**Kick-off: crop-spraying drone**

Agricultural co-operatives and spraying contractors want to treat small, steep or wet plots that tractors can't enter. They buy through dealers, work long days in season and repair in simple workshops. We will build them a battery-powered spraying quadcopter. It sits in the middle of the market: cost matters, but so does a lost spraying day. Plan for 4,000 aircraft a year.

**What it must do**
- Carry 8 litres (8 kg) of spray liquid.
- Hover for 9 minutes with the tank full at the start and no spraying.
- Take off at no more than 30 kg, all included.
- Spray at least 1.5 litres a minute through standard ISO 10625 flat-fan tips with the 15 mm ISO 8169 flange.

**Handling**
- For transport it stands within a 1,200 × 800 mm pallet footprint, propellers still attached.
- One person makes it ready to fly without tools.
- Battery change, refilling, and taking the tank out for rinsing also need no tools.
- A dealer can exchange a damaged arm with hand tools.

**Ground and weather**
- It stands safely, full or empty, on a 15° slope in any heading.
- It survives a level 3 g landing with a full tank, even when one side takes all of it.
- It works outdoors from 0 to 45 °C, in its own chemical mist, and is rinsed daily.

**Safety**
- No electrical fault in the spraying equipment may take away the supply of the flight control.

Processes, suppliers and make-or-buy are open. Please report any target that you miss, rather than trim it.

The designer's answer:

**Lifting 28 kg for nine minutes**

1. **Mass and thrust.** Pieces, wiring and battery are estimated at 20.3 kg, so 28.3 kg full: 28.3 × 9.81 / 4 = 69.4 N per rotor in hover at 2,510 rpm. The ceiling of 3,600 rpm gives (3,600/2,510)² × 69.4 = 143 N. Arms and motor mounts are sized for 150 N.

2. **33 inch rotors, driven directly.** Hover is budgeted at 2,900 W for 24.8 kg, which makes 2,900 × (28.3/24.8)^1.5 = 3,535 W at 28.3 kg. Nine minutes take 530 Wh of the 622 Wh in a 51.8 V, 12 Ah pack. A 9.5 Ah pack, 1 kg lighter, would give only 7.5 minutes on the same share of its charge. At an assumed 300 Wh per litre the 12 Ah cells fill 2.1 of the case's 4.1 litres, so the larger pack needs no larger case or rails. At equal thrust, power rises as the diameter falls: 28 inch rotors would cut the hover to 7.6 minutes. At an assumed 85% efficiency each motor gives 884 × 0.85 / 263 rad/s = 2.9 N·m in hover and 5.9 at 3,600 rpm. The bought 84 rpm/V outrunner is rated at 3.2 and peaks at 6.5. A geared motor would add wear and a seal for no need.

3. **Thrust path.** The propeller bolts to the motor bell, so drive torque bypasses the shaft. The 12 mm shaft runs in two sealed 6901 bearings. A circlip under the lower one takes the lift. The front motors lean 8° and the rear ones 3°, so that thrust adds to the motors' reaction in yaw.

**A ring that lets tank and battery out upward**

4. **Tank ahead, battery behind.** The liquid sits 60 mm ahead of the middle and the battery 101 mm behind. With the rest taken as balanced, (4.8 × 101 − 8 × 60) / 28.3 = 0 mm full, +24 mm empty. Stacking them would make a pile over 650 mm high and trap one under the other.

5. **Two castings and two beams.** A one-piece ring would be a 532 mm casting. I use two A380 tubs, 256 mm wide over their side walls, each with arm faces, leg sockets and an electronics bay. Two 6063 extrusions, 20 × 50 mm, join them, with eight M5 screws each. Cables run in the middle cell.

**Folding 1.85 m onto a pallet**

6. **Arms and blades both fold.** Motors stand 1,016 mm apart across and 1,075 mm along, leaving about 180 mm between tips. Plug-off arms would break power, data and hose joints every trip. With the arms folded, the motors lie about 280 mm out and 200 mm fore or aft. Even turned lengthwise, a rigid 838 mm propeller there would reach 620 mm from the middle, past the pallet's 600, so each blade swings on its own pivot. The front fold axes lean 11° and the rear ones 10.5° the other way, so the front arms pass under the rear ones.

7. **Over-centre lock.** Thrust bends the fold with 150 × 0.467 = 70 N·m. The bushes stand 37 mm apart, so each carries 1.9 kN, or 36 MPa on 8 × 6.5 mm. The rear arms are worst for the lock. Their thrust leans 13.5° from the fold axis and tries to fold them: 150 × sin 13.5° × 0.467 + 6 = 22 N·m. At 52 mm leverage that adds 430 N to the link's preload, estimated at 500 N. The lever rests 7.5° past centre under a thumb-released catch. Two rubber pads act as the spring, and a differential screw sets the link by 0.3 mm a turn.

8. **Carbon arm tubes, 30 × 27 mm.** At the knuckle's end the bending is 150 × 0.407 = 61 N·m over 912 mm³, or 67 MPa. The motor pod clamps on a bonded aluminium cuff. A cast peg through cuff and tube sets the motor's lean and keeps the pod on if the clamp slackens.

9. **Nylon blades.** The pull at 3,600 rpm is estimated at 2.5 kN. It bears on the 10 × 8 mm pivot with 31 MPa.

**Spray, and keeping it out**

10. **Four tips under the rotors.** Size 01 tips pass 0.4 l/min each at 3 bar, 1.6 in all. Two pumps give 0.9 l/min each at 4 bar. A boom would need its own fold; stalks under the pods don't. Each stalk ends in an electric valve.

11. **Lift-out tank.** The blown HDPE tank rests on four rubber pads, held by two detent pins. Its pumps span 202 mm and lift out through the 208 mm between the beams.

12. **Wiring.** At rated torque the battery leads carry 81 A (AWG6, good for 91) and each arm's 20 A (AWG12, good for 38). Full thrust draws about 200 A, for seconds only. Pumps and camera have their own fuses. Each valve is fed through a fuse from its speed controller's 12 V. The wet sensors have a 0.2 A limiter. Supply, CAN, antenna lead and hose run inside each arm, with slack at the fold.

**Standing and landing**

13. **Bent 18 × 1.5 mm skids.** They stand about 434 mm apart. With the centre of mass taken at 430 mm, the aircraft tips at atan(193/430) = 24° rearward, and later sideways. A 3 g landing on one skid puts 416 N on each leg. At 118 mm from the socket that is 49 N·m over 296 mm³, or 166 MPa, before the crossbars help.

**How the pieces are made**
- *Die-cast A380:* frames, hinge roots, knuckles, pods, motor bases and bells. Several are needed 16,000 times a year. They need draft; only fits and screw holes are machined.
- *Moulded PA6-GF30:* blades, clips, rails, tank stops, lock catches, stalks, tee clamps and antenna clamps. Walls stay thin or are cored.
- *Moulded ASA, acetal, PP, PC:* shells and lids; sump and nozzle caps; filler cap; lamp lenses.
- *Blown HDPE:* tank, with lugs pinched on the parting.
- *Extruded, sawn or bent aluminium:* beams, crossbars, skids.
- *Forged, turned or stamped:* lock levers; shafts, links, cuffs and sleeves; propeller clamp plates. The links' cross pins are sawn from bar.
- *Cut and bent 5052 sheet:* sensor bracket.
- *Rubber and foam:* bushes, clip catches and tank pads moulded; flat seals, stop pads and thermal pads die-cut.
- *Reflowed FR4:* six boards.
- *Bought:* carbon tubes, stators and magnet rings, bearings, pumps, valves, tips, flow meter, camera, antennas, battery, fittings and fasteners.

**Order of assembly**
1. Join the frames with the beams; add clips, rails, stops, pads and battery socket.
2. Fit hinge roots, sensors and boards, then skids and crossbars.
3. Build motors and nozzles on the bench; test each pod with its loom.
4. Screw link and lever to each root, hang the arm, bond catch and cuff on its tube and set the link. Then thread the loom and clamp the pod.
5. Fit sump and pumps to the tank, lower it and pin it; connect the hoses.
6. Close lids and shells; fit propellers, cap and battery.

*Service:* an arm comes off at its pivot bolt and lever screws, once its loom is unplugged. A front arm is slower, because its supply leads run back through a beam.

**Check against the brief**
- 8 litres: met; the tank has room for about 12. Brimful, the aircraft would weigh 28.3 + 4 = 32.3 kg, over the 30 kg allowed, so the tank still needs a fill line at 8 litres.
- 9 minutes' hover: met by calculation for a new, warm pack, 3,535 W × 0.15 h = 530 Wh of the pack's 622; weight and hover are to be tested. What 0 °C and ageing take from the 92 Wh left must be settled with the pack's supplier. The 12 Ah pack costs more than a 9.5 Ah one.
- 30 kg: 28.3 kg estimated. That leaves only 1.7 kg, so the first complete aircraft must be weighed with a full tank.
- 1.5 l/min: 1.6 at 3 bar by the tips' rating; hose losses to be tested.
- Standard tips: met; the nozzle caps are bored 15.4 mm for the 15 mm flange.
- Pallet: met, about 1.1 × 0.67 m over stowed blades, levers and skids. Nothing locks the rotors, so they must be strapped to keep the blades there; straps for this aren't in the model yet and must be added to the parts.
- Tool-free set-up, battery change, refill and tank removal: met, by thumb catches, a pack latch, a screw cap, and two knobbed pins with hoses and plugs pulled by hand.
- Arm exchange with hand tools: met; one pivot bolt and two lever screws hold the arm, and a spanner and feeler gauge reset the link.
- 15° slope: met for tipping, at 24° calculated; grip on wet ground to be tested.
- 3 g landing: to be drop-tested. The legs see 166 MPa, against a yield of about 240.
- 0 to 45 °C, mist and rinsing: to be tested. The boards are varnished, not potted, which keeps them repairable but relies on gaskets and drains.
- Spray faults: separate fuses and limiter provided; to be tested. For the valves it must first be worked out that a short blows the fuse before the speed controller's 12 V drops.
- Middle-market cost: not costed; parts, tooling and assembly must be priced for 4,000 a year before release.

design.py (build123d, millimetres) builds the pieces and their assembly, and ends with product, the parts list, where each made piece names the folder of its shop programs. Its other words: bodies: what moves as one, the first standing still; joins: how the copies of a body hold; joints: a tree, each at 0 in the pose drawn; after: joints that move first; holds_by: the pair that keeps a setting, or hand, or load; stops: copies that meet at the end of a range; loops: pins that close a linkage; order: each copy with the way it comes from, and how far; show: about six seconds of the product at work; comes_out: pulls right out; bends: pressed aside as the other moves; limbs: a latch, tab or flap that bends as part of its piece; yearly: how many are made in a year; spec: the ratings, loads, sizes and flows of such a product; drives: what moves each axis; tools: tool points with their payload; balances: it walks, flies, swims or balances; harnesses: wires and cables with their ends, holds and runs, cut to length; tolerances: datums, sizes and fits that matter, by piece. Part 1 of 4:

FILE: design.py
"""Crop-spraying quadcopter: 8 litres of payload, four folding arms, 33 inch propellers. The nose points to -y."""

from functools import cache
from itertools import combinations
from math import asin, atan2, cos, degrees, hypot, radians, sin, tan

from build123d import *


SIDES = (-1, 1)
DRAFT = 1
CLEAR = {3: 3.4, 4: 4.5, 5: 5.5}  # ISO 273 clearance holes
CLAMP_GAP = 0.2  # each half of a split clamp stands this far off the middle

# Front and rear frame: origin under the floor, in the middle of the wall that faces the tank or battery
FRAME_Y, FRAME_Z = 168, 348
FRAME_HALF, FRAME_LONG, FRAME_HIGH = 128, 98, 76
FRAME_FLOOR, FRAME_WALL, ARM_WALL = 3, 4.6, 10  # walls at the floor
ROOT_AT = (105, -66, 38)
EAR_LONG, EAR_THICK, EAR_HIGH, EAR_PAD = 42, 8.5, 63, 1.6
EAR_SCREWS = (11, 33)
SOCKETS = {False: (125, -61), True: (129, -32)}  # leg sockets, front and rear
SOCKET_WIDE, SOCKET_DEEP, SOCKET_BOLT = 26, 30, 15
POST_D, CANOPY_SEAT = 7, 95
LID_RIM = [(128, -0.3), (128, -35.5), (81, -98)]  # corners of one side
LID_WALL, LID_FLANGE, LID_CROWN, LID_TUBE, LID_FOAM, LID_GAP = 1.5, 11, 10, 6, 3, 2
CANOPY_POSTS = [(s * x, y) for x, y in ((30, -92.5), (86, -5.5)) for s in SIDES]
CHIN_SCREW_Z = 62
BAY_BOARD, BAY_BOARD_AT, BAY_BOARD_HOLES = (100, 56), (0, -58, 12), (90, 46)
DAMPER_D, DAMPER_HIGH = 7, 8
BRACKET_SCREWS = [(s * 20, -54) for s in SIDES]
TEE_AT, TEE_HOLE = (0, -19), 12.5
SPLASH_Y, SPLASH_HALF, SPLASH_HIGH = -28.2, 34, 26  # the wall between the hose joints and the board
GROMMET_AT, GROMMET_HOLE, GROMMET_BORE = (-67, -72), 16, 9
PLUG_Z, PLUG_SCREW_X, PLUG_LEAD_X, PLUG_LEAD_HOLE = 42, 30, 9, 12  # battery socket
BATTERY_LEADS, BATTERY_LEAD_HOLE = [(s * PLUG_LEAD_X, 19) for s in SIDES], 5.5  # on the power board
LOOM_HOLE, LOOM_D = 20, 11.5
BEAM_HOLE, DUCT_BORE, DUCT_FLANGE = 19.5, 17.7, 2
DRAIN_D, BAY_DRAIN, POD_DRAIN = 4, (28, -12), (-18, 36)

# Side beams
BEAM_X, BEAM_Z = 114, 385
BEAM_WIDE, BEAM_HIGH, BEAM_LONG, BEAM_WALL = 20, 50, 334, 1.6
BEAM_WEB, BEAM_ACCESS = 2.5, 9  # the inner wall, and the holes that let screws in to it
BEAM_ROW, BEAM_DUCT = 18.5, 24  # screw rows above and below the middle; height of the cable cell
CLIP_Y, CLIP_FOOT, CLIP_THICK, CLIP_WEB, CLIP_WALL, CLIP_SEAT = 90, 13, 9, 1.8, 3.6, 17
CATCH_D, CATCH_NECK, CATCH_RIB, CATCH_AT = 18, 15, 2, (12, 19.5)
CLIP_AT = (87.4, -34)  # middle of the seat, from the beam's outer face
TANK_PIN_AT, TANK_PIN_D, TANK_PIN_GRIP = (12, 7), 6, 30  # from the beam's outer face and middle
HOSE_D, HOSE_CLIP_HIGH, HOSE_CLIP_PITCH = 6, 5, 120
RAIL_Y, RAIL_WIDE, RAIL_WALL = 101, 40, 2.5
GROOVE_HALF, GROOVE_DEEP, RAIL_PLAY, LEAD_IN = 13.5, 4.2, 0.3, 5  # the pack's grooves
LEAF_WIDE, LEAF_THICK, BARB_AT, BARB_HIGH, BARB_RAMP, LATCH_TAB = 20, 3, 75, 3.7, 25, 16  # the pack's latch, above the beam's middle
PAD_SPREAD, PAD_LONG, PAD_THICK, PAD_CHEEK = 36, 24, 3, 10.5
STOP_Y, STOP_BOSS, BUMPER_X = 50, 6.4, 60

# Skids
SKID_D, SKID_WALL, SKID_BEND, LEG_SPLAY = 18, 1.5, 42, 16
LEG_KINK_Z = 304
KNEE_Y = {False: -368, True: 270}
HUMP = [(217, -208, 9), (187, -133, 113), (187, 51, 113), (215, 140, 9)]
CROSSBAR_Z, CROSSBAR_D, CROSSBAR_WALL = 162, 12, 1.5
CROSSBAR_END, CROSSBAR_BOLT = 12, 24  # from the leg's axis
TEE_WALL, TEE_PAD = 2.6, 3.5

# Arms: x runs outward from the frame's face, +y is the side to which the arm folds
ARM_SWEEP, ARM_LONG = 37, 505
DIHEDRAL = {False: 3, True: 1.5}  # front, rear
ARMS = [(-1, False), (1, False), (-1, True), (1, True)]  # side of its own frame, rear: motors 1 to 4
HINGE_LEAN = {False: 11, True: -10.5}  # folded front arms pass under the rear ones
MOTOR_LEAN = {False: 8, True: 3}
FOLD = {False: 113.4, True: 112.6}
TUBE_D, TUBE_BORE, TUBE_FROM, TUBE_LONG = 30, 27, 62, 370
TUBE_END = TUBE_FROM + TUBE_LONG - ARM_LONG  # from the motor's axis
TUBE_HOLE, PEG_D = 6.2, 6
PIVOT, PIVOT_D, BUSH_D, BUSH_LONG = (38, 24), 8, 10, 6.5
MOUTH, BARREL_END, BARREL_D, GLUE_GAP = 60, 98, 38.6, 0.1
CUFF_D, CUFF_BORE, CUFF_LONG = 33.7, TUBE_D + 2 * GLUE_GAP, 49  # bored from DN 25 pipe
ROOT_HALF, ROOT_FLANGE, FORK_HALF, FORK_FROM = 27.5, 5, 23, 27
FORK_CUTTER, FORK_END = 14, -5
STOP_PAD, STOP_PAD_AT = (5.4, 19), (-16.7, 13)  # size and middle of the pads on the root's stop wall
ROOT_SCREWS = [(y, s * z) for y, z in ((20, 15), (-26.5, 18)) for s in SIDES]
DECK_IN, DECK_OUT = 16, 21.9
LINK_PIN, LEVER_PIN, LEVER_SCREW = (54, -28), (69, -29), 6
LEVER_ARM, LEVER_LONG, LEVER_THICK, LEVER_HALF, LEVER_HEEL, PAST_CENTRE = 60, 92, 10, 14, 82, 7.5
LEVER_LEAN = PAST_CENTRE + degrees(atan2(LEVER_PIN[1] - LINK_PIN[1], LEVER_PIN[0] - LINK_PIN[0]))
LINK = Vector(LEVER_PIN) + Vector(LEVER_ARM, 0).rotate(Axis.Z, LEVER_LEAN) - Vector(LINK_PIN)
GRIP_HALF, COLLAR_R, HOOK_WIDE, HOOK_LEAF, HOOK_BITE = 20, 17, 12, 2, 2.5  # the lever's safety catch
LINK_LONG, LINK_HEX, LINK_END, LINK_NECK = LINK.length, 6, 5, 10
LINK_THREAD, LINK_PITCHES = 5, (0.8, 0.5)  # a turn of the link sets its length by 0.3
PIN_D, PIN_HOLE, PIN_LENGTHS = 8, 8.1, (18, 27)

# Motor pod: origin where the motor's axis crosses the tube's
POD_R, POD_TOP, POD_BOTTOM, POD_WALL, POD_DECK = 57, 24, -34, 2, 3
POD_BEVEL, POD_BEVEL_LEAN = 6, 20
POD_GAP, POD_FOAM, POD_GASKET = 0.5, 1.5, 3.6  # each rim from the middle; the gasket's thickness and width
TAIL_END, TAIL_HALF, TAIL_BOTTOM, SADDLE_X = -122, 29, -24, -78
POD_SCREWS = [(x, s * y) for x, y in ((-116.5, 21.5), (-82, 21.5), (8, 49)) for s in SIDES]
POD_SEAT, PEG_X = -5, -98
MOTOR_SCREWS = [(a * 20, b * 38) for a in SIDES for b in SIDES]
PHASE_X, PHASE_HOLE, PHASE_D = 44, 12, 8
ESC_BOARD, ESC_HOLES, ESC_Z, BOARD_THICK = (78, 62), (68, 52), 18, 1.6
ESC_LEADS = {"VBAT": (-14, 26.5), "GND": (-21, 26.5), "U": (32, -16.5), "V": (32, -2.5), "W": (32, 11.5)}
HEAT_PAD, PAD_SQUEEZE = (6, 27, -21, 21), 0.6  # over the transistors; a plinth on the deck presses it by a fifth
LAMP_X, LAMP_LONG, LAMP_WIDE, LAMP_DEEP = -99, 24, 22, 8
LEAD_X, LEAD_HOLE, LEAD_D = 36, 6, 3.4
WIRE_NOTCH, POD_NOTCH = 6, 21  # for the lamp's leads
HOOD_X, HOOD_LONG, HOOD_HALF, HOOD_TOP, HOOD_BOTTOM, HOOD_WALL = -170, 94, 26, 27, 21, 2
HOOD_SCREWS = [(a * 35, b * 20.5) for a in SIDES for b in SIDES]
HOOD_SEAT, HOOD_BOSS, ANTENNA_THREAD, ROD_LONG = 3.5, 5, 6, 70
ANTENNA_SOCKET = 12.5  # inside the tube, from its axis

# Nozzle stalk: origin under the pod
FINE_PITCH = 1.5
STALK_LONG, STALK_THREAD, STALK_NOSE, STALK_FLANGE, STALK_SPIGOT = 132, 20, 15, 3.5, 5
STALK_SCREWS = [(a * 12, b * 12) for a in SIDES for b in SIDES]
G_1_8, G_PITCH = 9.73, 0.907  # ISO 228 G1/8
HOLDER_Z, HOLDER_HIGH, HOLDER_X = -94, 36, 19
VALVE_HIGH, SPOUT_THREAD, SPOUT_LONG, CAP_THREAD, CAP_WING, COIL_X, COIL_HIGH = 38, 18, 8, 10, 26, 27, 22
TIP_FLANGE = 15  # ISO 8169 nozzle flange

# Motor: origin on the pod's top
BASE_R, BASE_FLANGE, BASE_BOSS, HUB_R, HUB_TOP = 52, 3, 7, 15, 27
BEARING_BORE, BEARING_D, BEARING_WIDE = 12, 24, 6  # 6901
BEARING_SEATS, BEARING_Z = (BEARING_D - 0.01, BEARING_D + 0.03), (4, 21)  # the middles of ISO 286 M7 and F7
BEARING_SPRING = 1.2  # working height of the wave washer under the upper bearing
STATOR_D, STATOR_BORE, STATOR_Z, STATOR_HIGH, SLOTS, POLES = 100, 64, 13, 10, 36, 42
YOKE_D, YOKE_BORE, YOKE_Z, BELL_SEAT, BELL_TOP = 109, 105, 5, 29, 36
BELL_BORE, BELL_SPIGOT, SHAFT_HEAD, SHAFT_END = 11.985, 3.5, 15, 0.8
BELL_HUB, SHAFT_SEAT = 20, 39  # the hub runs on through the lower clamp plate
SHAFT_D = BEARING_BORE + 0.005  # the middle of ISO 286 k5
GROOVE_D, GROOVE_WIDE = 11.5, 1.1  # DIN 471
STOCK = 0.5  # left on castings where they are machined

# Propeller
BLADE_PIVOT, STOP_POST, SLEEVE_D, SLEEVE_LONG, PLATE_THICK = 24, 17.5, 10, 10.8, 3
CLAMP_HOLES = [(BLADE_PIVOT, 0), (-BLADE_PIVOT, 0), (0, STOP_POST), (0, -STOP_POST)]
BLADE_ROOT, BLADE_THICK, BLADE_NECK, THRUST_WASHER = 16, 8, 20, 1
FLUTE_PITCH, FLUTE_WIDE, FLUTE_DEEP, FLUTE_RAMP = 6, 2.4, 4, 18  # under the root
FLUTE_STARTS = [(6, -FLUTE_PITCH), (8.5, 0), (6, FLUTE_PITCH)]  # of the straight flutes
BLADE_ROWS = [  # x, y of the leading and the trailing edge, their heights, edge thickness, crown
    (36, 17, -19.5, 3, 0.2, 4.6, 1.2), (62, 21, -33, 10, -6, 2.2, 4), (90, 25, -45, 14, -16, 1.2, 5), (135, 24, -42, 15, -8, 1.1, 4.8),
    (200, 21, -35, 16, 1, 1.1, 4.2), (270, 17, -28, 18, 9, 1.1, 3.2), (335, 12, -21, 21, 15, 1.1, 2.2),
    (373, 5, -17, 23.5, 20, 1.1, 1.4), (395, -6, -15, 24, 22.8, 1.1, 0.6)]
PROP_HEADINGS = (21, 12, 44, 94)  # from +x
BLADE_FOLD = degrees(atan2(STOP_POST, -BLADE_PIVOT) - asin((BLADE_ROOT + SLEEVE_D / 2) / hypot(BLADE_PIVOT, STOP_POST)))

# Shells, in the frame's coordinates: corners of one side
SHELL_WALL, SHELL_ROUND = 2, 8
CREASE = [(81, -133, 97), (116, -102, 80)]
CANOPY = CREASE + [(66, -34, 161), (54, 0, 180), (123, 0, 122), (132, 2, 80)]
CHIN = CREASE + [(78, -124, 52), (63, -111, 14.6), (64, -102, 14)]
GILL = [(-90, 83), (-82, 83), (-8, 111), (-8, 115)]
GILL_PANEL, GILL_SUNK = [(-86, 83), (-12, 83), (-12, 111.5)], 0.7

# Tank: origin at the mouth of the outlet; corners of one side, before rounding
TANK_AT, TANK_WALL, TANK_ROUND = (0, -75, 183), 2, 10
TANK_BELLY = [(93, -88, 300), (95, 0, 300), (93, 118, 300), (93, -88, 42), (95, 0, 36), (93, 118, 42), (58, -64, 19), (60, 0, 17), (58, 70, 19)]
TANK_SHOULDER = [(128, -88, 231), (130, 0, 229), (127, 122, 232), (128, -88, 292), (130, 0, 312), (127, 122, 308), (58, -88, 356), (66, 0, 366), (62, 122, 362)]
TANK_RECESS, RECESS_X, RECESS_RAMP = (22, 96, 62, 165), 93.6, 2  # y and z of the panel sunk in each side; it runs out toward the rear
TANK_DOME, DOME_R = (0, -65, 43), 20  # the boss on the lower front facet
LUG_WEB, LUG_THICK, HANGER_AT = 2.2, 3.6, (82, 17)  # the lugs are pinched solid on the mould's parting
FILLER_AT, FILLER_LEAN, FILLER_D, FILLER_THREAD = (-106, 0, 280), 35, 94, 70
NECK_PITCH, NECK_RIDGE, NECK_PLAY, NECK_TURNS, NECK_START, NECK_NEST = 4, 0.9, 1, 1.5, 4.4, 1.65  # moulded bottle thread
FILLER_SHOULDER, FILLER_TOP, FILLER_MOUTH, CAP_CROWN = 72, 90, 50, 3
OUTLET_THREAD, OUTLET_MOUTH = 40, 25
VENT_HOLES = [(12, 3), (16, 1.5)]  # place and diameter, for the valve's stem and for the air
GASKET_THICK, GASKET_SQUEEZED = 2, 1.7
SEAL_BORE, SEAL_CORD, SEAL_SQUEEZED = 26, 5, 4  # the outlet's O-ring
PROBE_TIP = 26  # the level sensor's prism stands just over the tank's floor
SUMP_HALF, SUMP_RIM, SUMP_FLOOR, PORT_Z, PORT_D, TIE_Y, SENSOR_THREAD = 29, 13.8, -27, -15, 8, 24, 12
CUP_BORE, CUP_GROOVE, CUP_STEP, CUP_RELIEF = OUTLET_THREAD + 0.4, 1.8, -0.7, 6
PUMP_Z, PUMP_LONG, PUMP_EAR, PUMP_FLANGE, PUMP_OUTLET = -8, 72, 5, 3.6, (16, -31, -2)

# Battery, camera and flow meter
BATTERY = (160, 98, 290)
BATTERY_Z = 258
BRACKET_Y, BRACKET_THICK, BRACKET_WIDE, BRACKET_DROP, BRACKET_FOOT = -72, 2.5, 56, 62, 28
CAMERA_Z, METER_Z, SENSOR_SCREW_X = -19, -52, 18
METER_PORT_X, METER_OUT, METER_IN = 20, (10, -22), (-13, -40)


def slope(angle):
    return tan(radians(angle))


def outline(corners, plane=Plane.XY):
    """A polygon on a plane; a third number rounds that corner."""
    with BuildSketch() as flat:
        turn = sum(a[0] * b[1] - b[0] * a[1] for a, b in zip(corners, [*corners[1:], corners[0]]))
        Polygon(*[c[:2] for c in (corners if turn > 0 else corners[::-1])], align=None)
        for x, y, radius in (c for c in corners if len(c) == 3):
            fillet(flat.vertices().sort_by_distance((x, y, 0))[0], radius)
    return plane * flat.sketch


def panel(x0, x1, y0, y1, radius=0, plane=Plane.XY):
    """A rectangle between limits, with round corners."""
    return outline([(x, y, radius) if radius else (x, y) for x, y in ((x0, y0), (x1, y0), (x1, y1), (x0, y1))], plane)


def level(z):
    return Plane.XY.offset(z)


def half_section(*corners):
    """Radius and height of a round piece, to revolve about z."""
    return outline(corners, Plane.XZ)


def boss(d, start, long, way=(0, 0, 1), draft=0, mode=Mode.ADD):
    """A round boss, d across at its start, that narrows by its draft; a negative length runs against the way."""
    plane = Plane(start, z_dir=Vector(way) * long)
    end = d / 2 - abs(long) * slope(draft)
    add(Solid.make_cone(d / 2, end, abs(long), plane) if draft else Solid.make_cylinder(d / 2, abs(long), plane), mode=mode)


def bore(d, start, long, way=(0, 0, 1), draft=0):
    boss(d, start, long, way, draft, Mode.SUBTRACT)


def tapped(d, pitch, z, long, moulded):
    """A thread on the z axis: as moulded, a cored hole that the tap drill cleans up."""
    bore(d - pitch - 0.5 if moulded else d, (0, 0, z), long, draft=DRAFT * moulded)


def faceted(corners, inset=0, open_to=()):
    """The convex body over these corners and their mirror images, each facet set in; facets that look along open_to move out."""
    points = [Vector(s * x, y, z) for x, y, z in corners for s in SIDES]
    middle = sum(points, Vector()) / len(points)
    body, done = Solid.make_box(900, 900, 900, Plane(middle - Vector(450, 450, 450))), []
    for a, b, c in combinations(points, 3):
        normal = (b - a).cross(c - a)
        if normal.length > 1e-6:
            normal = normal.normalized() * (1 if normal.dot(a - middle) > 0 else -1)
            if all(normal.dot(p - a) < 1e-6 for p in points) and all(normal.get_angle(n) > 1.5 for n in done):
                done.append(normal)
                shift = -inset - 1 if any(normal.get_angle(Vector(way)) < 35 for way in open_to) else inset
                body = body.split(Plane(a - normal * shift, z_dir=normal), Keep.BOTTOM)
    return body


def ring(outside, inside, high):
    with BuildPart() as part:
        with BuildSketch():
            Circle(outside / 2)
            Circle(inside / 2, mode=Mode.SUBTRACT)
        extrude(amount=high)
    return part.part


ALONG_X, ALONG_Y = (1, 0, 0), (0, 1, 0)
OVER = Rot(X=180)


def frame_place(rear):
    return Rot(Z=180 * rear) * Pos(0, -FRAME_Y, FRAME_Z)


def arm_place(side, rear, lean=0):
    """An arm's origin on its frame, leaning about the tube toward the side to which it folds."""
    return Pos(side * ROOT_AT[0], *ROOT_AT[1:]) * Rot(Z=side * (90 - ARM_SWEEP) - 90) * Rot(Y=-DIHEDRAL[rear]) * Rot(X=-side * lean)


def hinge_place(side, rear):
    """The same hinge serves both sides: on one it lies upside down."""
    return arm_place(side, rear, HINGE_LEAN[rear]) * Rot(X=90 - 90 * side)


def spot(place, *point):
    return (place * Pos(*point)).position


def heading(place, *way):
    return spot(place, *way) - place.position


def grid(spans):
    return [(a * spans[0] / 2, b * spans[1] / 2) for a in SIDES for b in SIDES]


# ---------------------------------------------------------------- frame and skids

def frame_holes(rear):
    """What is drilled in a frame: start, way, diameter, depth, tapped."""
    holes = [((x, y, FRAME_HIGH), (0, 0, -1), 3, 11.5, True) for x, y in CANOPY_POSTS]
    holes += [(Vector(BAY_BOARD_AT) + (x, y, 0), (0, 0, -1), 3, 9, True) for x, y in grid(BAY_BOARD_HOLES)]
    for s in SIDES:
        hinge, (x, y) = hinge_place(s, rear), SOCKETS[rear]
        inward = heading(hinge, -1, 0, 0)
        holes += [(spot(hinge, 0, *at), inward, 5, ARM_WALL + 2, True) for at in ROOT_SCREWS]
        holes += [((s * (BEAM_X - BEAM_WIDE / 2), along, BEAM_Z - FRAME_Z + row * BEAM_ROW), (-s, 0, 0), 5, EAR_THICK + 3, True) for along in EAR_SCREWS for row in SIDES]
        holes += [(hinge.position, inward, LOOM_HOLE, ARM_WALL + 1, False),
                  ((s * BEAM_X, 0, BEAM_Z - FRAME_Z), (0, -1, 0), BEAM_HOLE, FRAME_WALL + EAR_PAD + 1, False),
                  ((s * x, y - SOCKET_WIDE / 2, -SOCKET_BOLT), ALONG_Y, CLEAR[4], SOCKET_WIDE + 1, False),
                  ((s * x, y, -SOCKET_DEEP), (0, 0, 1), SKID_D + 0.25, SOCKET_DEEP - 4, False),
                  ((s * CANOPY_POSTS[1][0], CHIN_SCREW_Z * slope(DRAFT) - FRAME_LONG - 0.1, CHIN_SCREW_Z), ALONG_Y, 3, 11, True)]
        if rear:
            holes += [((s * PLUG_SCREW_X, 0, PLUG_Z), (0, -1, 0), 4, 12, True), ((s * PLUG_LEAD_X, 0, PLUG_Z), (0, -1, 0), PLUG_LEAD_HOLE, FRAME_WALL + 1, False)]
    return holes + [((x, y, 0), (0, 0, 1), 4, 10, True) for x, y in BRACKET_SCREWS if not rear]


def frame(rear, cast=False):
    """A die-cast tub: crossbeam, electronics bay, two arm faces and two leg sockets."""
    with BuildPart() as room:
        wide, post = FRAME_HALF - FRAME_WALL, CANOPY_POSTS[3][0]
        side = [(wide, FRAME_WALL - FRAME_LONG), (wide, -FRAME_WALL - EAR_PAD), (post + 1, -FRAME_WALL - EAR_PAD), (post - 12, -FRAME_WALL)]
        extrude(outline([(s * x, y) for s in SIDES for x, y in side[::s]], level(FRAME_FLOOR)), FRAME_HIGH, taper=-DRAFT)
        for s in SIDES:
            face = arm_place(s, rear) * Pos(-ARM_WALL, 0, -ROOT_AT[2]) * Rot(Y=DIHEDRAL[rear] + DRAFT)
            split(bisect_by=Plane(face.position, z_dir=heading(face, 1, 0, 0)), keep=Keep.BOTTOM)
        fillet(room.edges().filter_by(lambda e: e.center().Z < FRAME_HIGH), 1.5)
    with BuildPart() as part:
        extrude(panel(-FRAME_HALF, FRAME_HALF, -FRAME_LONG, 0, 3), FRAME_HIGH, taper=DRAFT)
        for s in SIDES:
            split(bisect_by=Plane(arm_place(s, rear).position, z_dir=heading(arm_place(s, rear), 1, 0, 0)), keep=Keep.BOTTOM)
        for s in SIDES:
            (x, y), half, seat = SOCKETS[rear], SOCKET_WIDE / 2, BEAM_X - BEAM_WIDE / 2
            extrude(outline([(s * (x + half), y - half, 8), (s * (x + half), y + half, 8), (s * (x - 10), y + half + 16), (s * (x - 45), y - half - 3)]), FRAME_FLOOR + 1, taper=2)
            extrude(panel(s * x - half, s * x + half, y - half, y + half, 9), -SOCKET_DEEP, taper=DRAFT)
            extrude(outline([(s * (x - 11), 0), (s * (x - 11), -22), (s * (x - 48), 0)], Plane.XZ.offset(-y)), 2, both=True)
            for t in SIDES:  # the gusset's draft
                extrude(outline([(y + t * 2, 0), (y + t * 1.2, -23), (y + t * 3, -23)], Plane.YZ.offset(s * (x - half + 0.2))), -s * 40, mode=Mode.SUBTRACT)
            lean = EAR_HIGH * slope(DRAFT)
            loft([panel(s * (seat - EAR_THICK), s * seat, -3, EAR_LONG), panel(s * (seat - EAR_THICK + lean), s * seat, -3, EAR_LONG - lean, 0, level(EAR_HIGH))], ruled=True)
        add(room.part, mode=Mode.SUBTRACT)
        for x, y in CANOPY_POSTS:
            boss(POST_D + 0.5, (x, y, FRAME_HIGH), 1 - FRAME_HIGH, draft=-0.8)
            bore(5.5, (x, y, 0), 20, draft=2)
        for x, y in grid(BAY_BOARD_HOLES):
            boss(POST_D, Vector(BAY_BOARD_AT) + (x, y, 0), 1 - BAY_BOARD_AT[2], draft=-3)
        extrude(panel(-SPLASH_HALF, SPLASH_HALF, SPLASH_Y - 0.9, SPLASH_Y + 0.9, 0.8, level(SPLASH_HIGH)), 1 - SPLASH_HIGH, taper=-DRAFT)
        if rear:
            for s in SIDES:
                extrude(panel(s * PLUG_SCREW_X - 3.6, s * PLUG_SCREW_X + 3.6, -9.5, -2, 1.5, level(PLUG_Z + 6)), -PLUG_Z - 5, taper=-DRAFT)
        else:
            for x, y in BRACKET_SCREWS:
                boss(9, (x, y, 1), 6, draft=3)
            bore(GROMMET_HOLE, (*GROMMET_AT, 0), FRAME_FLOOR, draft=-2)
        bore(TEE_HOLE, (*TEE_AT, 0), FRAME_FLOOR, draft=-2)
        for s in SIDES:
            bore(DRAIN_D, (s * BAY_DRAIN[0], BAY_DRAIN[1], 0), FRAME_FLOOR, draft=-2)
            bore(SKID_D - 2 * STOCK, (s * SOCKETS[rear][0], SOCKETS[rear][1], -SOCKET_DEEP), SOCKET_DEEP + 2, draft=2)
        if not cast:
            for start, way, d, deep, _ in frame_holes(rear):
                bore(d, start, deep, way)
                if d == SKID_D + 0.25:
                    bore(d, Vector(start) + Vector(way) * deep, 2, way, 59)
    return part.part


def make_front_frame(cast=False):
    return frame(False, cast)


def make_rear_frame(cast=False):
    return frame(True, cast)


def lid_outline(inset, z):
    with BuildSketch(level(z)) as flat:
        add(outline([(s * x, y) for s in SIDES for x, y in LID_RIM[::s]]))
        if inset:
            offset(amount=-inset, kind=Kind.INTERSECTION)
        fillet(flat.vertices(), 3)
    return flat.sketch


def make_bay_lid():
    """Origin on the frame's rim. It shuts the bay under the vented canopy, whose screws pass through its tubes and seat them on the frame's posts."""
    with BuildPart() as part:
        extrude(lid_outline(0, LID_GAP), LID_WALL)
        extrude(lid_outline(LID_FLANGE, LID_GAP + LID_WALL), LID_CROWN, taper=3)
        extrude(lid_outline(LID_FLANGE + LID_WALL, LID_GAP), LID_CROWN, taper=3, mode=Mode.SUBTRACT)
        for x, y in CANOPY_POSTS:
            boss(LID_TUBE, (x, y, CANOPY_SEAT - FRAME_HIGH), FRAME_HIGH + LID_GAP - CANOPY_SEAT, draft=-DRAFT)
            boss(LID_TUBE, (x, y, 0), LID_GAP)
            bore(CLEAR[3], (x, y, 0), CANOPY_SEAT - FRAME_HIGH, draft=-0.6)
    return part.part


def make_bay_gasket():
    with BuildPart() as part:
        extrude(lid_outline(0, 0), LID_FOAM)
        extrude(lid_outline(LID_FLANGE, 0), LID_FOAM, mode=Mode.SUBTRACT)
        with Locations(CANOPY_POSTS):
            Hole(LID_TUBE / 2)
    return part.part


def make_duct_bush():
    """Origin on the frame's wall. Its sleeve lines the cable hole; its flange seals between the wall and the beam's middle cell."""
    high = BEAM_DUCT / 2 + 3
    with BuildPart() as part:
        extrude(panel(-BEAM_WIDE / 2, BEAM_WIDE / 2, -high, high, 2), DUCT_FLANGE)
        boss(BEAM_HOLE + 0.2, (0, 0, 0), -FRAME_WALL - 1)
        Hole(DUCT_BORE / 2)
    return part.part


BEAM_CELLS = [(-BEAM_DUCT / 2, BEAM_DUCT / 2), (BEAM_DUCT / 2 + BEAM_WALL, BEAM_HIGH / 2 - BEAM_WALL), (BEAM_WALL - BEAM_HIGH / 2, -BEAM_DUCT / 2 - BEAM_WALL)]
BEAM_ENDS = [s * (FRAME_Y - y) for s in SIDES for y in EAR_SCREWS]
BEAM_HOLES = [(y, CLEAR[5], BEAM_ACCESS) for y in BEAM_ENDS] + [(y, CLEAR[4], CLEAR[4]) for y in (-CLIP_Y, STOP_Y, CLIP_Y, RAIL_Y)]  # place, inner and outer wall


def make_side_beam():
    """Three cells: cables run in the middle one, screws lie in the others. The thick wall, at -x, is clamped to the frames' ears."""
    with BuildPart() as part:
        extrude(panel(-BEAM_WIDE / 2, BEAM_WIDE / 2, -BEAM_HIGH / 2, BEAM_HIGH / 2, 2, Plane.XZ), BEAM_LONG / 2, both=True)
        for low, high in BEAM_CELLS:
            extrude(panel(BEAM_WEB - BEAM_WIDE / 2, BEAM_WIDE / 2 - BEAM_WALL, low, high, 0.5, Plane.XZ), BEAM_LONG, both=True, mode=Mode.SUBTRACT)
        for y, *sizes in BEAM_HOLES:
            for row in SIDES:
                for s, d in zip(SIDES, sizes):
                    bore(d, (0, y, row * BEAM_ROW), s * BEAM_WIDE, ALONG_X)
    return part.part


CLIP_EYE = CLIP_Y + TANK_AT[1] - LUG_THICK / 2 - 0.5


def make_stowage_clip():
    """A ribbed bracket whose cradle takes the folded arm's tube behind a rubber catch; its foot lies on x = 0. The front ones' eyes take the tank's pins."""
    (x, y), back, foot, half = CLIP_AT, CLIP_SEAT + CLIP_WALL, BEAM_ROW + 4, CLIP_FOOT / 2
    u, v, eye = x + CATCH_AT[0], y + CATCH_AT[1], CATCH_D / 2 + 2.8
    rim = [(0, -foot), (14, -foot), (x - 19, y - 11), (x - 12, y - back - 0.7, 18), (u + 3, y - back - 1.2, 1), (u + eye, y + 5), (u + eye, v + eye - 3, eye), (16, foot, 4), (0, foot)]
    pockets = ([(3.5, -14.5, 2), (17, -14.5, 2), (17, -20, 2), (36, -28.4, 2), (36, 13, 2), (19, 16.6, 0.8), (18, 14.5, 0.8), (3.5, 14.5, 2)],
               [(38.5, -29.5, 2), (x - back + 0.8, y - 8, 1.5), (x - back, y - 2), (x - back, y + back, back - 2), (u - eye - 0.5, y + back + 1.2, 2), (u - eye + 5, v + 11, 1.2), (38.5, 12.5, 2)])
    cradle = [(x - CLIP_SEAT, y - CLIP_SEAT, CLIP_SEAT - 2), (x + 30, y - CLIP_SEAT - 1.9), (x + 30, y + CLIP_SEAT + 0.9), (x - CLIP_SEAT, y + CLIP_SEAT, CLIP_SEAT - 2)]
    with BuildPart() as part:
        extrude(outline(rim), half, taper=0.6)
        for pocket in pockets:
            extrude(outline(pocket, level(half)), CLIP_WEB / 2 - half, taper=DRAFT, mode=Mode.SUBTRACT)
        extrude(outline(cradle, level(half)), -half, taper=DRAFT, mode=Mode.SUBTRACT)
        extrude(outline([(-1, -1), (-1, half), (x - back - 4, CLIP_THICK / 2), (2 * x, CLIP_THICK / 2), (2 * x, -1)], Plane.XZ), x, both=True, mode=Mode.INTERSECT)
        boss(TANK_PIN_D + 5.4, (*TANK_PIN_AT, 0), CLIP_EYE, draft=0.6)
        bore(TANK_PIN_D + 0.2, (*TANK_PIN_AT, 0), CLIP_EYE, draft=-0.5)
        bore(CATCH_D, (u, v, CATCH_RIB / 2), half, draft=-0.6)
        bore(CATCH_NECK - 0.4, (u, v, 0), CATCH_RIB / 2)
        mirror(about=Plane.XY)
        for row in SIDES:
            bore(3.3, (0, row * BEAM_ROW, 0), 14.5, ALONG_X, 0.6)
    return part.part


def make_clip_catch():
    """A rubber roller, kept in its seat by the rib that its groove takes."""
    side = [(0, CLIP_THICK / 2), (CATCH_D / 2, CLIP_THICK / 2, 1), (CATCH_D / 2, CATCH_RIB / 2), (CATCH_NECK / 2, CATCH_RIB / 2)]
    with BuildPart() as part:
        revolve(half_section(*[(r, s * z, *rounded) for s in SIDES for r, z, *rounded in side[::s]]), Axis.Z)
    return part.part


RAIL_DEEP = BEAM_X - BEAM_WIDE / 2 - BATTERY[0] / 2 - RAIL_PLAY
RAIL_DROP, RAIL_TOP = BEAM_Z - BATTERY_Z, BEAM_HIGH / 2 + 2
LEAF_ROOT, BARB_TOP = RAIL_TOP + 4, BARB_AT + 1.5 + BARB_HIGH / slope(BARB_RAMP)


def rail(latched):
    """Origin on the beam's inner face, y up, z toward the battery: a ribbed guide with flared lips, two tapered tongues and a ledge at its foot."""
    half, tongue, gap = RAIL_WIDE / 2, GROOVE_HALF - RAIL_PLAY, (LEAF_WIDE / 2 + 1.5) * latched
    side = Plane((0, 0, RAIL_DEEP), ALONG_Y, ALONG_X)
    with BuildPart() as part:
        extrude(panel(-half, half, -RAIL_DROP - 4, RAIL_TOP, 3, level(RAIL_DEEP)), -RAIL_DEEP, taper=0.6)
        extrude(panel(RAIL_WALL - half, half - RAIL_WALL, RAIL_WALL - RAIL_DROP - 4, RAIL_TOP - RAIL_WALL, 1.5), RAIL_DEEP - RAIL_WALL, taper=0.6, mode=Mode.SUBTRACT)
        for y in (0, -45, -85):
            extrude(panel(1.5 - half, half - 1.5, y - 1, y + 1, 0, level(RAIL_DEEP - 1)), -9, taper=DRAFT)
        extrude(outline([(-BEAM_HIGH / 2, 0), (-RAIL_DROP - 5, RAIL_DEEP - 9), (-RAIL_DROP - 5, 0)], Plane.YZ), RAIL_WIDE, both=True, mode=Mode.SUBTRACT)
        for row in SIDES:
            boss(8, (0, row * BEAM_ROW, 0), RAIL_DEEP - 1, draft=-0.6)
            bore(3.2, (0, row * BEAM_ROW, 0), RAIL_DEEP - RAIL_WALL, draft=0.5)
        edge = [(tongue, -RAIL_DROP - 1), (tongue, RAIL_TOP - 4 * LEAD_IN), (tongue - LEAD_IN, RAIL_TOP - 3)]
        lip = [(RAIL_TOP - 1, 0), (RAIL_TOP, 0), (RAIL_TOP + 2 * LEAD_IN, -LEAD_IN)]
        for s in SIDES:
            extrude(outline([(s * x, y) for x, y in edge] + [(s * (x - RAIL_WALL), y) for x, y in edge[::-1]], level(RAIL_DEEP)), 4, taper=DRAFT)
            extrude(outline(lip + [(y, z - RAIL_WALL) for y, z in lip[::-1]], side.offset(s * gap)), s * (half - 3 - gap))
        extrude(outline([(RAIL_TOP - 11, 4.5), (RAIL_TOP - 2, 0.5), (RAIL_TOP - 2, 4.5)], side), half, both=True, mode=Mode.SUBTRACT)
        extrude(panel(3 - half, half - 3, -RAIL_DROP - 4, -RAIL_DROP, 0, level(RAIL_DEEP)), 14, taper=0.6)
        if latched:
            tab = [(BARB_TOP, 0), (BARB_TOP + LATCH_TAB, -LATCH_TAB / 2)]
            barb = [(RAIL_TOP - 1, 0), (BARB_AT, 0), (BARB_AT + BARB_HIGH * slope(0.6), BARB_HIGH), (BARB_AT + 1.5, BARB_HIGH)]
            root = [(LEAF_ROOT, -LEAF_THICK), (RAIL_TOP - 1, -LEAF_THICK - 1.5)]
            extrude(outline(barb + tab + [(y, z - LEAF_THICK) for y, z in tab[::-1]] + root, side), LEAF_WIDE / 2, both=True)
    return part.part


def make_battery_rail():
    return rail(False)


def make_latch_rail():
    """Its leaf's square barb clicks over the pack's rib. One hand pushes the tab outward, with 16 N, while the other lifts the pack."""
    return rail(True)


def make_tank_pad():
    """Lies over the beam's inner top edge, which is its y axis; its cheek presses on the tank's side."""
    with BuildPart() as part:
        extrude(outline([(16, 0), (16, PAD_THICK, 1), (-4, PAD_THICK, 3), (-PAD_CHEEK, -5, 3), (-PAD_CHEEK, -14, 1), (0, -14), (0, 0)], Plane.XZ), PAD_LONG / 2, both=True)
    return part.part


def make_tank_stop():
    """Keeps the tank off the battery. Origin on the beam's inner face, between its screws; the tank lies at -x."""
    half = BEAM_HIGH / 2 - 1
    with BuildPart() as part:
        extrude(panel(-STOP_BOSS, 12, -half, half, 1), 3, taper=0.6)
        extrude(panel(-STOP_BOSS, 3.2 - STOP_BOSS, -half, half, 1), 30, taper=0.6)
        for row in SIDES:
            loft([panel(2 - STOP_BOSS, 11, row * 8 - 1.1, row * 8 + 1.1, 0, level(2)), panel(2 - STOP_BOSS, 3.6 - STOP_BOSS, row * 8 - 0.8, row * 8 + 0.8, 0, level(24))], ruled=True)
            boss(8.4, (0, row * BEAM_ROW, 0), 16, draft=0.6)
            bore(3.2, (0, row * BEAM_ROW, 0), 13.5, draft=0.5)
    return part.part


def leg(rear):
    """The left skid's leg: its end in the socket, the kink under that, and the knee on the floor."""
    x, y = SOCKETS[rear][0], (FRAME_Y - SOCKETS[rear][1]) * (1 if rear else -1)
    out = hypot(KNEE_Y[rear] - y, LEG_KINK_Z - SKID_D / 2) * slope(LEG_SPLAY)
    return [Vector(x, y, FRAME_Z - 4), Vector(x, y, LEG_KINK_Z), Vector(x + out, KNEE_Y[rear], SKID_D / 2)]


def skid_corners(side):
    return [Vector(side * p.X, p.Y, p.Z) for p in leg(False) + [Vector(p) for p in HUMP] + leg(True)[::-1]]


def tee_place(side, rear):
    """Where a crossbar meets a leg: x along the bar, z along the bolts."""
    _, kink, knee = leg(rear)
    up = kink - knee
    at = knee + up * ((CROSSBAR_Z - knee.Z) / up.Z)
    return Plane((side * at.X, at.Y, at.Z), (-side, 0, 0), Vector(-side, 0, 0).cross(up)).location


def skid_holes(side):
    """Middle, way and diameter of the bolt holes."""
    return [hole for rear in (False, True) for hole in (
        (Vector(side * leg(rear)[0].X, leg(rear)[0].Y, FRAME_Z - SOCKET_BOLT), Vector(ALONG_Y), CLEAR[4]),
        (tee_place(side, rear).position, heading(tee_place(side, rear), 0, 0, 1), CLEAR[3]))]


def skid(side):
    with BuildPart() as part:
        with BuildLine() as path:
            corners = skid_corners(side)
            start = corners[0]
            for before, corner, after in zip(corners, corners[1:], corners[2:]):
                come, go = (corner - before).normalized(), (after - corner).normalized()
                tangent = SKID_BEND * slope(come.get_angle(go) / 2)
                Line(start, corner - come * tangent)
                start = corner + go * tangent
                TangentArc(corner - come * tangent, start, tangent=come)
            Line(start, corners[-1])
        with BuildSketch(Plane(corners[0])):
            Circle(SKID_D / 2)
            Circle(SKID_D / 2 - SKID_WALL, mode=Mode.SUBTRACT)
        sweep(path=path.wire())
        for middle, way, d in skid_holes(side):
            bore(d, middle - way * SKID_D, 2 * SKID_D, way)
    return part.part


def make_left_skid():
    return skid(1)


def make_right_skid():
    return skid(-1)


def crossbar_half(rear):
    return tee_place(1, rear).position.X - CROSSBAR_END


def crossbar(rear):
    half = crossbar_half(rear)
    with BuildPart() as part:
        with BuildSketch(Plane.YZ):
            Circle(CROSSBAR_D / 2)
            Circle(CROSSBAR_D / 2 - CROSSBAR_WALL, mode=Mode.SUBTRACT)
        extrude(amount=half, both=True)
        with GridLocations(2 * (half + CROSSBAR_END - CROSSBAR_BOLT), 0, 2, 1):
            Hole(CLEAR[3] / 2)
    return part.part


def make_front_crossbar():
    return crossbar(False)


def make_rear_crossbar():
    return crossbar(True)


def tee_clamp(hand):
    """Half of the clamp that ties a crossbar to a leg."""
    leg_plane = Plane((0, 0, 0), (sin(radians(LEG_SPLAY)), hand * cos(radians(LEG_SPLAY)), 0), (0, 0, 1))
    big, small = SKID_D / 2 + TEE_WALL, CROSSBAR_D / 2 + TEE_WALL
    with BuildPart() as part:
        revolve(outline([(-19, 0), (19, 0), (16, big, 1), (-16, big, 1)], leg_plane), Axis((0, 0, 0), leg_plane.x_dir))
        revolve(outline([(0, 0), (34, 0), (33.8, small, 1), (0, small)]), Axis.X)
        for x, d in ((0, SKID_D), (CROSSBAR_BOLT, CROSSBAR_D)):
            boss(8, (x, 0, d / 2 + TEE_PAD), -5, draft=-10)
        split(bisect_by=level(CLAMP_GAP))
        bore(SKID_D, leg_plane.x_dir * -25, 50, leg_plane.x_dir)
        bore(CROSSBAR_D, (0, 0, 0), 40, ALONG_X)
        for x in (0, CROSSBAR_BOLT):
            bore(CLEAR[3], (x, 0, 5), 10, draft=-0.6)
    return part.part


def make_left_tee_clamp():
    return tee_clamp(1)


def make_right_tee_clamp():
    return tee_clamp(-1)


# ---------------------------------------------------------------- folding hinge

def make_hinge_root(cast=False):
    """Flange, two cheeks for the pivot, and a slotted stop wall whose ribs carry the link's pin."""
    lean = (MOUTH - ROOT_FLANGE) * slope(DRAFT)
    with BuildPart() as part:
        extrude(outline([(0, LINK_PIN[1] - 7.5), (MOUTH, LINK_PIN[1] - 6.5, 5), (MOUTH, -8, 3), (PIVOT[0] + 7, 33, 10), (0, 34)]), ROOT_HALF, both=True)
        for y0, y1, z0, z1, radius in ((-13, 60, -22, 22, 2), (-60, 0, -2.4, 2.4, 0), (-60, -20.5, 10.2, 60, 2), (-60, -20.5, -60, -10.2, 2)):
            extrude(panel(y0 - lean, y1 + lean, z0 - lean, z1 + lean, radius, Plane.YZ.offset(MOUTH)), ROOT_FLANGE - MOUTH, taper=DRAFT, mode=Mode.SUBTRACT)
        extrude(panel(MOUTH - GASKET_SQUEEZED, MOUTH + 1, -20, 0), ROOT_HALF, both=True, mode=Mode.SUBTRACT)
        bore(25, (0, 0, 0), ROOT_FLANGE, ALONG_X, -3)
        for y, z in ROOT_SCREWS:
            bore(CLEAR[5], (0, y, z), ROOT_FLANGE, ALONG_X, -2)
        if not cast:
            extrude(panel(FORK_END - FORK_CUTTER / 2, 60, -FORK_HALF, FORK_HALF, FORK_CUTTER / 2, Plane.YZ.offset(FORK_FROM)), MOUTH, mode=Mode.SUBTRACT)
            with Locations(PIVOT):
                Hole(PIVOT_D / 2 + 0.015)
            with Locations(LINK_PIN):
                Hole(PIN_HOLE / 2)
    return part.part


def make_stop_pad():
    """The lock's spring, 90 Shore A: a pair pulls the link with 500 N, gives 0.1 more as the lever passes centre, and takes up the pins' wear."""
    with BuildPart() as part:
        with BuildSketch():
            Rectangle(*STOP_PAD)
        extrude(amount=GASKET_THICK)
    return part.part


def make_arm_knuckle(cast=False):
    """The tube's socket, between two decks that carry the pivot bushes and the lever."""
    with BuildPart() as part:
        extrude(outline([(MOUTH, -10), (MOUTH, LEVER_PIN[1] - 7), (LEVER_PIN[0] + 7, LEVER_PIN[1] - 6.4, 6), (86, 0, 8), (MOUTH + 8, 36.6, 4), (MOUTH, 37),
                         (PIVOT[0] - 12, 36.3, 11), (PIVOT[0] - 12, 12, 10)]), 30, both=True)
        top = DECK_OUT + 1
        extrude(outline([(x, s * (top - abs(x - MOUTH) * slope(DRAFT))) for s in SIDES for x in (20, MOUTH, 100)[::s]], Plane.XZ), 50, both=True, mode=Mode.INTERSECT)
        extrude(outline([(x, s * (DECK_IN + abs(x - MOUTH) * slope(DRAFT))) for s in SIDES for x in (20, MOUTH, 100)[::s]], Plane.XZ), 50, both=True, mode=Mode.SUBTRACT)
        boss(BARREL_D, (MOUTH, 0, 0), BARREL_END - MOUTH, ALONG_X, DRAFT)
        extrude(panel(-14, 14, -DECK_IN - 2, DECK_IN + 2, 0, Plane.YZ.offset(MOUTH)), 20, taper=2)
        for y, z in grid((19, 2 * top + 1)):  # flutes keep the wall even
            for s in SIDES:
                bore(9, (MOUTH, y, z), s * 32 - 5, ALONG_X, -DRAFT)
        bore(TUBE_D - STOCK, (BARREL_END, 0, 0), TUBE_FROM + STOCK - BARREL_END, ALONG_X, 1.2)
        bore(TUBE_BORE - 1, (MOUTH, 0, 0), 3, ALONG_X, -3)
        if not cast:
            Box(300, 300, 2 * DECK_OUT, mode=Mode.INTERSECT)
            bore(TUBE_D + 2 * GLUE_GAP, (TUBE_FROM, 0, 0), 50, ALONG_X)
            with Locations(PIVOT):
                Hole(BUSH_D / 2)
            with Locations(LEVER_PIN):
                Hole(2.5)
    return part.part


HEEL_HIGH = (-LEVER_PIN[1] - COLLAR_R - LEVER_HEEL * sin(radians(LEVER_LEAN)) - 6) / cos(radians(LEVER_LEAN))
LEVER = Pos(*LEVER_PIN) * Rot(Z=LEVER_LEAN)
HOOK_X, HOOK_Y = spot(LEVER, LEVER_HEEL, HEEL_HIGH).X, spot(LEVER, LEVER_HEEL - HOOK_WIDE / 2, -LEVER_THICK / 2).Y - 0.3
HOOK_Z = GRIP_HALF + 0.4


def make_lock_lever(forged=False):
    """A wishbone about its pivot; shut, the heel under its grip rests on the catch's collar."""
    inside, outside = DECK_OUT + 0.2, DECK_OUT + 5.8
    rim = [(-6, inside, 1.5), (-6, outside, 1.5), (16, outside, 6), (36, LEVER_HALF, 8), (LEVER_ARM + 8, LEVER_HALF, 4), (LEVER_ARM + 14, GRIP_HALF, 4), (LEVER_LONG, GRIP_HALF, 4)]
    slot = [(LEVER_ARM + 10, 4, 3), (32, 4, 8), (13, inside, 2)]
    with BuildPart() as part:
        corners = slot + rim
        extrude(outline(corners + [(x, -z, r) for x, z, r in corners[::-1]], Plane.XZ), PIN_D, both=True, taper=3)
        with BuildSketch():
            Rectangle(3 * LEVER_LONG, LEVER_THICK)
            with Locations((LEVER_ARM, 0)):
                Circle(PIN_D / 2 + 3)
        extrude(amount=outside + 1, both=True, mode=Mode.INTERSECT)
        with Locations((LEVER_HEEL, HEEL_HIGH, 0)):
            Sphere(6, arc_size1=0, align=(Align.CENTER, Align.CENTER, Align.MIN), rotation=(-90, 0, 0))
        if not forged:
            Hole(LEVER_SCREW / 2 + 0.05)
            with Locations((LEVER_ARM, 0)):
                Hole(PIN_HOLE / 2)
    return part.part


def make_lock_catch():
    """A collar bonded on the tube. Its leaf clicks over the lever's grip only when that is home, and holds it with a square hook until a thumb lifts the tab."""
    top, tip = HOOK_Z + HOOK_LEAF, GRIP_HALF - HOOK_BITE
    leaf = [(9, TUBE_D / 2 - 2), (5, top, 2), (HOOK_Y - 4, top), (HOOK_Y - 12, top + 4), (HOOK_Y - 13, HOOK_Z + 4.2), (HOOK_Y - 6, HOOK_Z + 0.7), (HOOK_Y - 1, tip), (HOOK_Y, tip), (HOOK_Y, HOOK_Z),
            (3, HOOK_Z, 0.5), (3, TUBE_D / 2 - 2)]
    with BuildPart() as part:
        boss(2 * COLLAR_R, (0, 0, 0), HOOK_WIDE / 2, ALONG_X, 0.6)
        extrude(outline(leaf, Plane.YZ), HOOK_WIDE / 2, taper=0.6)
        bore(TUBE_D + 2 * GLUE_GAP, (0, 0, 0), HOOK_WIDE / 2, ALONG_X, -0.5)
        mirror(about=Plane.YZ)
    return part.part


def make_lock_link():
    """A differential screw between the cross pins. It is turned until the shut lever squeezes the stop pads to 1.7, by a feeler gauge, and thread-locked."""
    r, tip = LINK_THREAD / 2, LINK_LONG + LINK_END
    with BuildPart() as part:
        with BuildSketch(Plane.YZ.offset(LINK_NECK)):
            RegularPolygon(LINK_HEX / 2, 6, major_radius=False)
        extrude(amount=LINK_LONG - 2 * LINK_NECK)
        revolve(outline([(-LINK_END, 0), (-LINK_END, r - 0.5), (0.5 - LINK_END, r), (tip - 0.5, r), (tip, r - 0.5), (tip, 0)]), Axis.X)
    return part.part


def cross_pin(long):
    """A barrel nut for one end of the link."""
    with BuildPart() as part:
        Cylinder(PIN_D / 2, long, rotation=(0, 0, 90))
        bore(LINK_THREAD, (-PIN_D, 0, 0), 2 * PIN_D, ALONG_X)
    return part.part


def make_short_cross_pin():
    return cross_pin(PIN_LENGTHS[0])


def make_long_cross_pin():
    return cross_pin(PIN_LENGTHS[1])


def loom_bush(seat, long, collar):
    """A rubber plug that grips an arm's loom, on which it is threaded before the plugs; its collar opens like a bell."""
    with BuildPart() as part:
        revolve(half_section((LOOM_D / 2, 0.5, 1), (LOOM_D / 2 + collar - 1, collar, 0.8), (seat / 2 + 1.9, collar, 0.5), (seat / 2 + 2, 0), (seat / 2 + 0.25, 0), (seat / 2 + 0.25, 1 - long),
                             (seat / 2 - 0.6, -long), (seat / 2 - 2.6, -long), (seat / 2 - 3, -3, 0.5), (LOOM_D / 2, -3, 0.5)), Axis.Z)
    return part.part


def make_frame_bush():
    return loom_bush(LOOM_HOLE, 8, ROOT_FLANGE + 0.5)


def make_tube_bush():
    return loom_bush(TUBE_BORE, 8, 2)


# ---------------------------------------------------------------- motor pod, antenna clamp and nozzle

def make_tube_cuff():
    """Bonded on the tube's end, about the peg's hole. It spreads the pod's clamping over the carbon."""
    with BuildPart() as part:
        boss(CUFF_D, (TUBE_END - PEG_X, 0, 0), -CUFF_LONG, ALONG_X)
        bore(CUFF_BORE, (TUBE_END - PEG_X, 0, 0), -CUFF_LONG, ALONG_X)
        bore(TUBE_HOLE, (0, 0, 0), CUFF_D)
    return part.part


def cuff_seat():
    """The room of the cuff in the pod's tail wall and saddle."""
    return Solid.make_cylinder(CUFF_D / 2, SADDLE_X - TAIL_END + 5, Plane((TAIL_END - 1, 0, 0), z_dir=ALONG_X))


def lug(x, y, half, z, high, draft):
    """A block round one of the pod's screws that runs out through the side; at the tail, through the corner."""
    out = 1 if y > 0 else -1
    with BuildPart() as part:
        extrude(panel(x - half - 10 * (x < TAIL_END + 10), x + half, y - out * half, y + out * 20, 3.5, level(z)), high, taper=-draft)
    return part.part

def pod_body(up, inset=0):
    """The upper or lower half of the pod: a bowl under the motor and a tail round the tube; with an inset, the room inside."""
    rim, r = up * POD_GAP, POD_R - inset
    deck, band = POD_TOP - POD_DECK * bool(inset), POD_TOP - POD_BEVEL
    with BuildPart() as part:
        high = (POD_TOP - 0.5 if up > 0 else -TAIL_BOTTOM) - inset - POD_GAP
        extrude(panel(TAIL_END + 2 * inset, -20, inset - TAIL_HALF, TAIL_HALF - inset, 7 - inset, level(rim)), up * high, taper=2.5)
        fillet(part.edges().group_by(Axis.Z)[-1 if up > 0 else 0], 4 - inset)
        if up > 0:
            revolve(half_section((0, rim), (r, rim), (r - 0.6, band), (r - 0.6 - (deck - band) * slope(POD_BEVEL_LEAN), deck, 1), (0, deck)), Axis.Z)
        else:
            revolve(half_section((0, rim), (r, rim), (r - 6, POD_BOTTOM + inset, 9 - inset), (0, POD_BOTTOM + inset)), Axis.Z)
    return part.part


def make_motor_mount(cast=False):
    """Its peg enters cuff and tube: it sets the motor's lean, and keeps the pod on if the clamp should slacken."""
    under, (x0, x1, y0, y1) = POD_TOP - POD_DECK, HEAT_PAD
    with BuildPart() as part:
        add(pod_body(1))
        add(pod_body(1, POD_WALL), mode=Mode.SUBTRACT)
        extrude(panel(SADDLE_X - 2.3, SADDLE_X + 2.3, -24, 24, 0, level(under + 1)), POD_GAP - under - 1, taper=2)
        for x, y in POD_SCREWS:
            add(lug(x, y, 3.7, POD_GAP, under + 1, 1.5) & pod_body(1, POD_WALL / 2))
        for x, y in grid(ESC_HOLES):
            boss(6.5, (x, y, ESC_Z), 4, draft=-3)
        extrude(panel(x0 - 1, x1 + 1, y0 - 1, y1 + 1, 1, level(under)), -PAD_SQUEEZE, taper=10)
        add(cuff_seat(), mode=Mode.SUBTRACT)
        boss(PEG_D, (PEG_X, 0, CUFF_D / 2 + 0.5), (TUBE_BORE - CUFF_D) / 2 - 0.5, draft=DRAFT)
        boss(PEG_D + 1, (PEG_X, 0, CUFF_D / 2 + 0.5), under + 0.5 - CUFF_D / 2, draft=-3)
        bore(PHASE_HOLE, (PHASE_X, 0, POD_TOP), -POD_DECK, draft=-3)
        for x, y in MOTOR_SCREWS:
            bore(CLEAR[4], (x, y, POD_TOP), -POD_DECK, draft=-3)
        for x, y in POD_SCREWS[4:]:  # away from the tube, the halves spring onto two stops once the clamp grips
            boss(7, (x, y, POD_GAP), CLAMP_GAP - 2 * POD_GAP, draft=3)
        for x, y in POD_SCREWS:
            bore(3, (x, y, -POD_GAP), 9, draft=2)
        if not cast:
            for x, y in POD_SCREWS:
                bore(4, (x, y, -POD_GAP), 11.4)
            with Locations(grid(ESC_HOLES)):
                Hole(1.5)
    return part.part


def make_pod_cover(cast=False):
    notch = [(-WIRE_NOTCH / 2 - 1, 0), (WIRE_NOTCH / 2 + 1, 0), (WIRE_NOTCH / 2, -POD_NOTCH, 1), (-WIRE_NOTCH / 2, -POD_NOTCH, 1)]
    with BuildPart() as part:
        add(pod_body(-1))
        add(pod_body(-1, POD_WALL), mode=Mode.SUBTRACT)
        extrude(panel(SADDLE_X - 2.3, SADDLE_X + 2.3, -20, 20, 0, level(TAIL_BOTTOM + 1)), -POD_GAP - TAIL_BOTTOM - 1, taper=2)
        for x, y in POD_SCREWS:
            add(lug(x, y, 6, -POD_GAP, POD_BOTTOM, 1.5) & pod_body(-1, POD_WALL / 2))
            add(lug(x, y, 4.1, POD_SEAT, POD_BOTTOM, 1.5), mode=Mode.SUBTRACT)
            bore(CLEAR[4], (x, y, 0), POD_SEAT, draft=-2)
        for x, y in STALK_SCREWS:
            boss(7.5, (x, y, POD_BOTTOM + 1), 6, draft=3)
        add(cuff_seat(), mode=Mode.SUBTRACT)
        extrude(outline(notch, Plane.YZ.offset(SADDLE_X)), 4, both=True, mode=Mode.SUBTRACT)
        bore(16.4, (0, 0, POD_BOTTOM), POD_WALL, draft=-3)
        bore(LEAD_HOLE, (LEAD_X, 0, POD_BOTTOM), POD_WALL, draft=-3)
        for s in SIDES:
            bore(DRAIN_D, (POD_DRAIN[0], s * POD_DRAIN[1], POD_BOTTOM), POD_WALL + 0.5, draft=-3)
        extrude(panel(LAMP_X - LAMP_LONG / 2 - 0.2, LAMP_X + LAMP_LONG / 2 + 0.2, -LAMP_WIDE / 2 - 0.2, LAMP_WIDE / 2 + 0.2, 4, level(TAIL_BOTTOM + POD_WALL)), -POD_WALL, taper=3, mode=Mode.SUBTRACT)
        if not cast:
            with Locations(STALK_SCREWS):
                Hole(1.5)
    return part.part


def make_pod_gasket():
    """Runs round the pod's seam, and along both sides of the cuff."""
    with BuildPart() as part:
        with BuildSketch():
            Circle(POD_R)
            add(panel(TAIL_END, 0, -TAIL_HALF, TAIL_HALF, 7))
            Circle(POD_R - POD_GASKET, mode=Mode.SUBTRACT)
            add(panel(TUBE_END, 0, POD_GASKET - TAIL_HALF, TAIL_HALF - POD_GASKET), mode=Mode.SUBTRACT)
            add(panel(TAIL_END, 0, -CUFF_D / 2, CUFF_D / 2), mode=Mode.SUBTRACT)
            with Locations(POD_SCREWS[:4]):
                Circle(CLEAR[4] / 2, mode=Mode.SUBTRACT)
        extrude(amount=POD_FOAM)
    return part.part


def make_lamp_lens():
    """Its flange lies on z = 0, on the pod's floor."""
    x, y = LAMP_LONG / 2, LAMP_WIDE / 2
    with BuildPart() as part:
        extrude(panel(-x, x, -y, y, 4), -LAMP_DEEP, taper=4)
        fillet(part.edges().group_by(Axis.Z)[0], 2)
        extrude(panel(-x - 2, x + 2, -y - 2, y + 2, 5), 1.4, taper=3)
        extrude(panel(1.4 - x, x - 1.4, 1.4 - y, y - 1.4, 2.6, level(1.4)), 0.1 - LAMP_DEEP, taper=4, mode=Mode.SUBTRACT)
    return part.part


def hood_body(high, inset=0):
    x, y = HOOD_LONG / 2 - 1.5 * inset, HOOD_HALF - inset
    with BuildPart() as part:
        extrude(panel(-x, x, -y, y, 9 - inset, level(CLAMP_GAP)), high - inset - CLAMP_GAP, taper=2)
        fillet(part.edges().group_by(Axis.Z)[-1], 7 - inset)
    return part.part


def make_antenna_hood(moulded=False):
    with BuildPart() as part:
        add(hood_body(HOOD_TOP))
        add(hood_body(HOOD_TOP, HOOD_WALL), mode=Mode.SUBTRACT)
        for x, y in HOOD_SCREWS:
            boss(7.4, (x, y, CLAMP_GAP), HOOD_TOP, draft=-0.6)
            bore(2.4, (x, y, CLAMP_GAP), 22, draft=0.5)
        add(hood_body(HOOD_TOP), mode=Mode.INTERSECT)
        boss(14, (0, 0, HOOD_TOP), HOOD_BOSS, draft=8)
        tapped(ANTENNA_THREAD, 1, HOOD_TOP + HOOD_BOSS, -8, moulded)
        bore(TUBE_D, (-HOOD_LONG, 0, 0), 2 * HOOD_LONG, ALONG_X)
    return part.part


def make_antenna_saddle(moulded=False):
    """Drawn upside down, as it is moulded."""
    with BuildPart() as part:
        add(hood_body(HOOD_BOTTOM))
        add(hood_body(HOOD_BOTTOM, HOOD_WALL), mode=Mode.SUBTRACT)
        for x, y in HOOD_SCREWS:
            boss(10.6, (x, y, CLAMP_GAP), HOOD_BOTTOM + 6, draft=0.6)
        for x, y in HOOD_SCREWS:
            add(Solid.make_cone(5.4, 5.7, HOOD_BOTTOM, Plane((x, y, CLAMP_GAP))) & hood_body(HOOD_BOTTOM, HOOD_WALL / 2))
            bore(6.4, (x, y, HOOD_SEAT), 30, draft=-0.6)
            bore(CLEAR[3], (x, y, 0), HOOD_SEAT, draft=-1)
        boss(14, (0, 0, HOOD_BOTTOM), HOOD_BOSS, draft=8)
        tapped(ANTENNA_THREAD, 1, HOOD_BOTTOM + HOOD_BOSS, -8, moulded)
        bore(TUBE_D, (-HOOD_LONG, 0, 0), 2 * HOOD_LONG, ALONG_X)
    return part.part
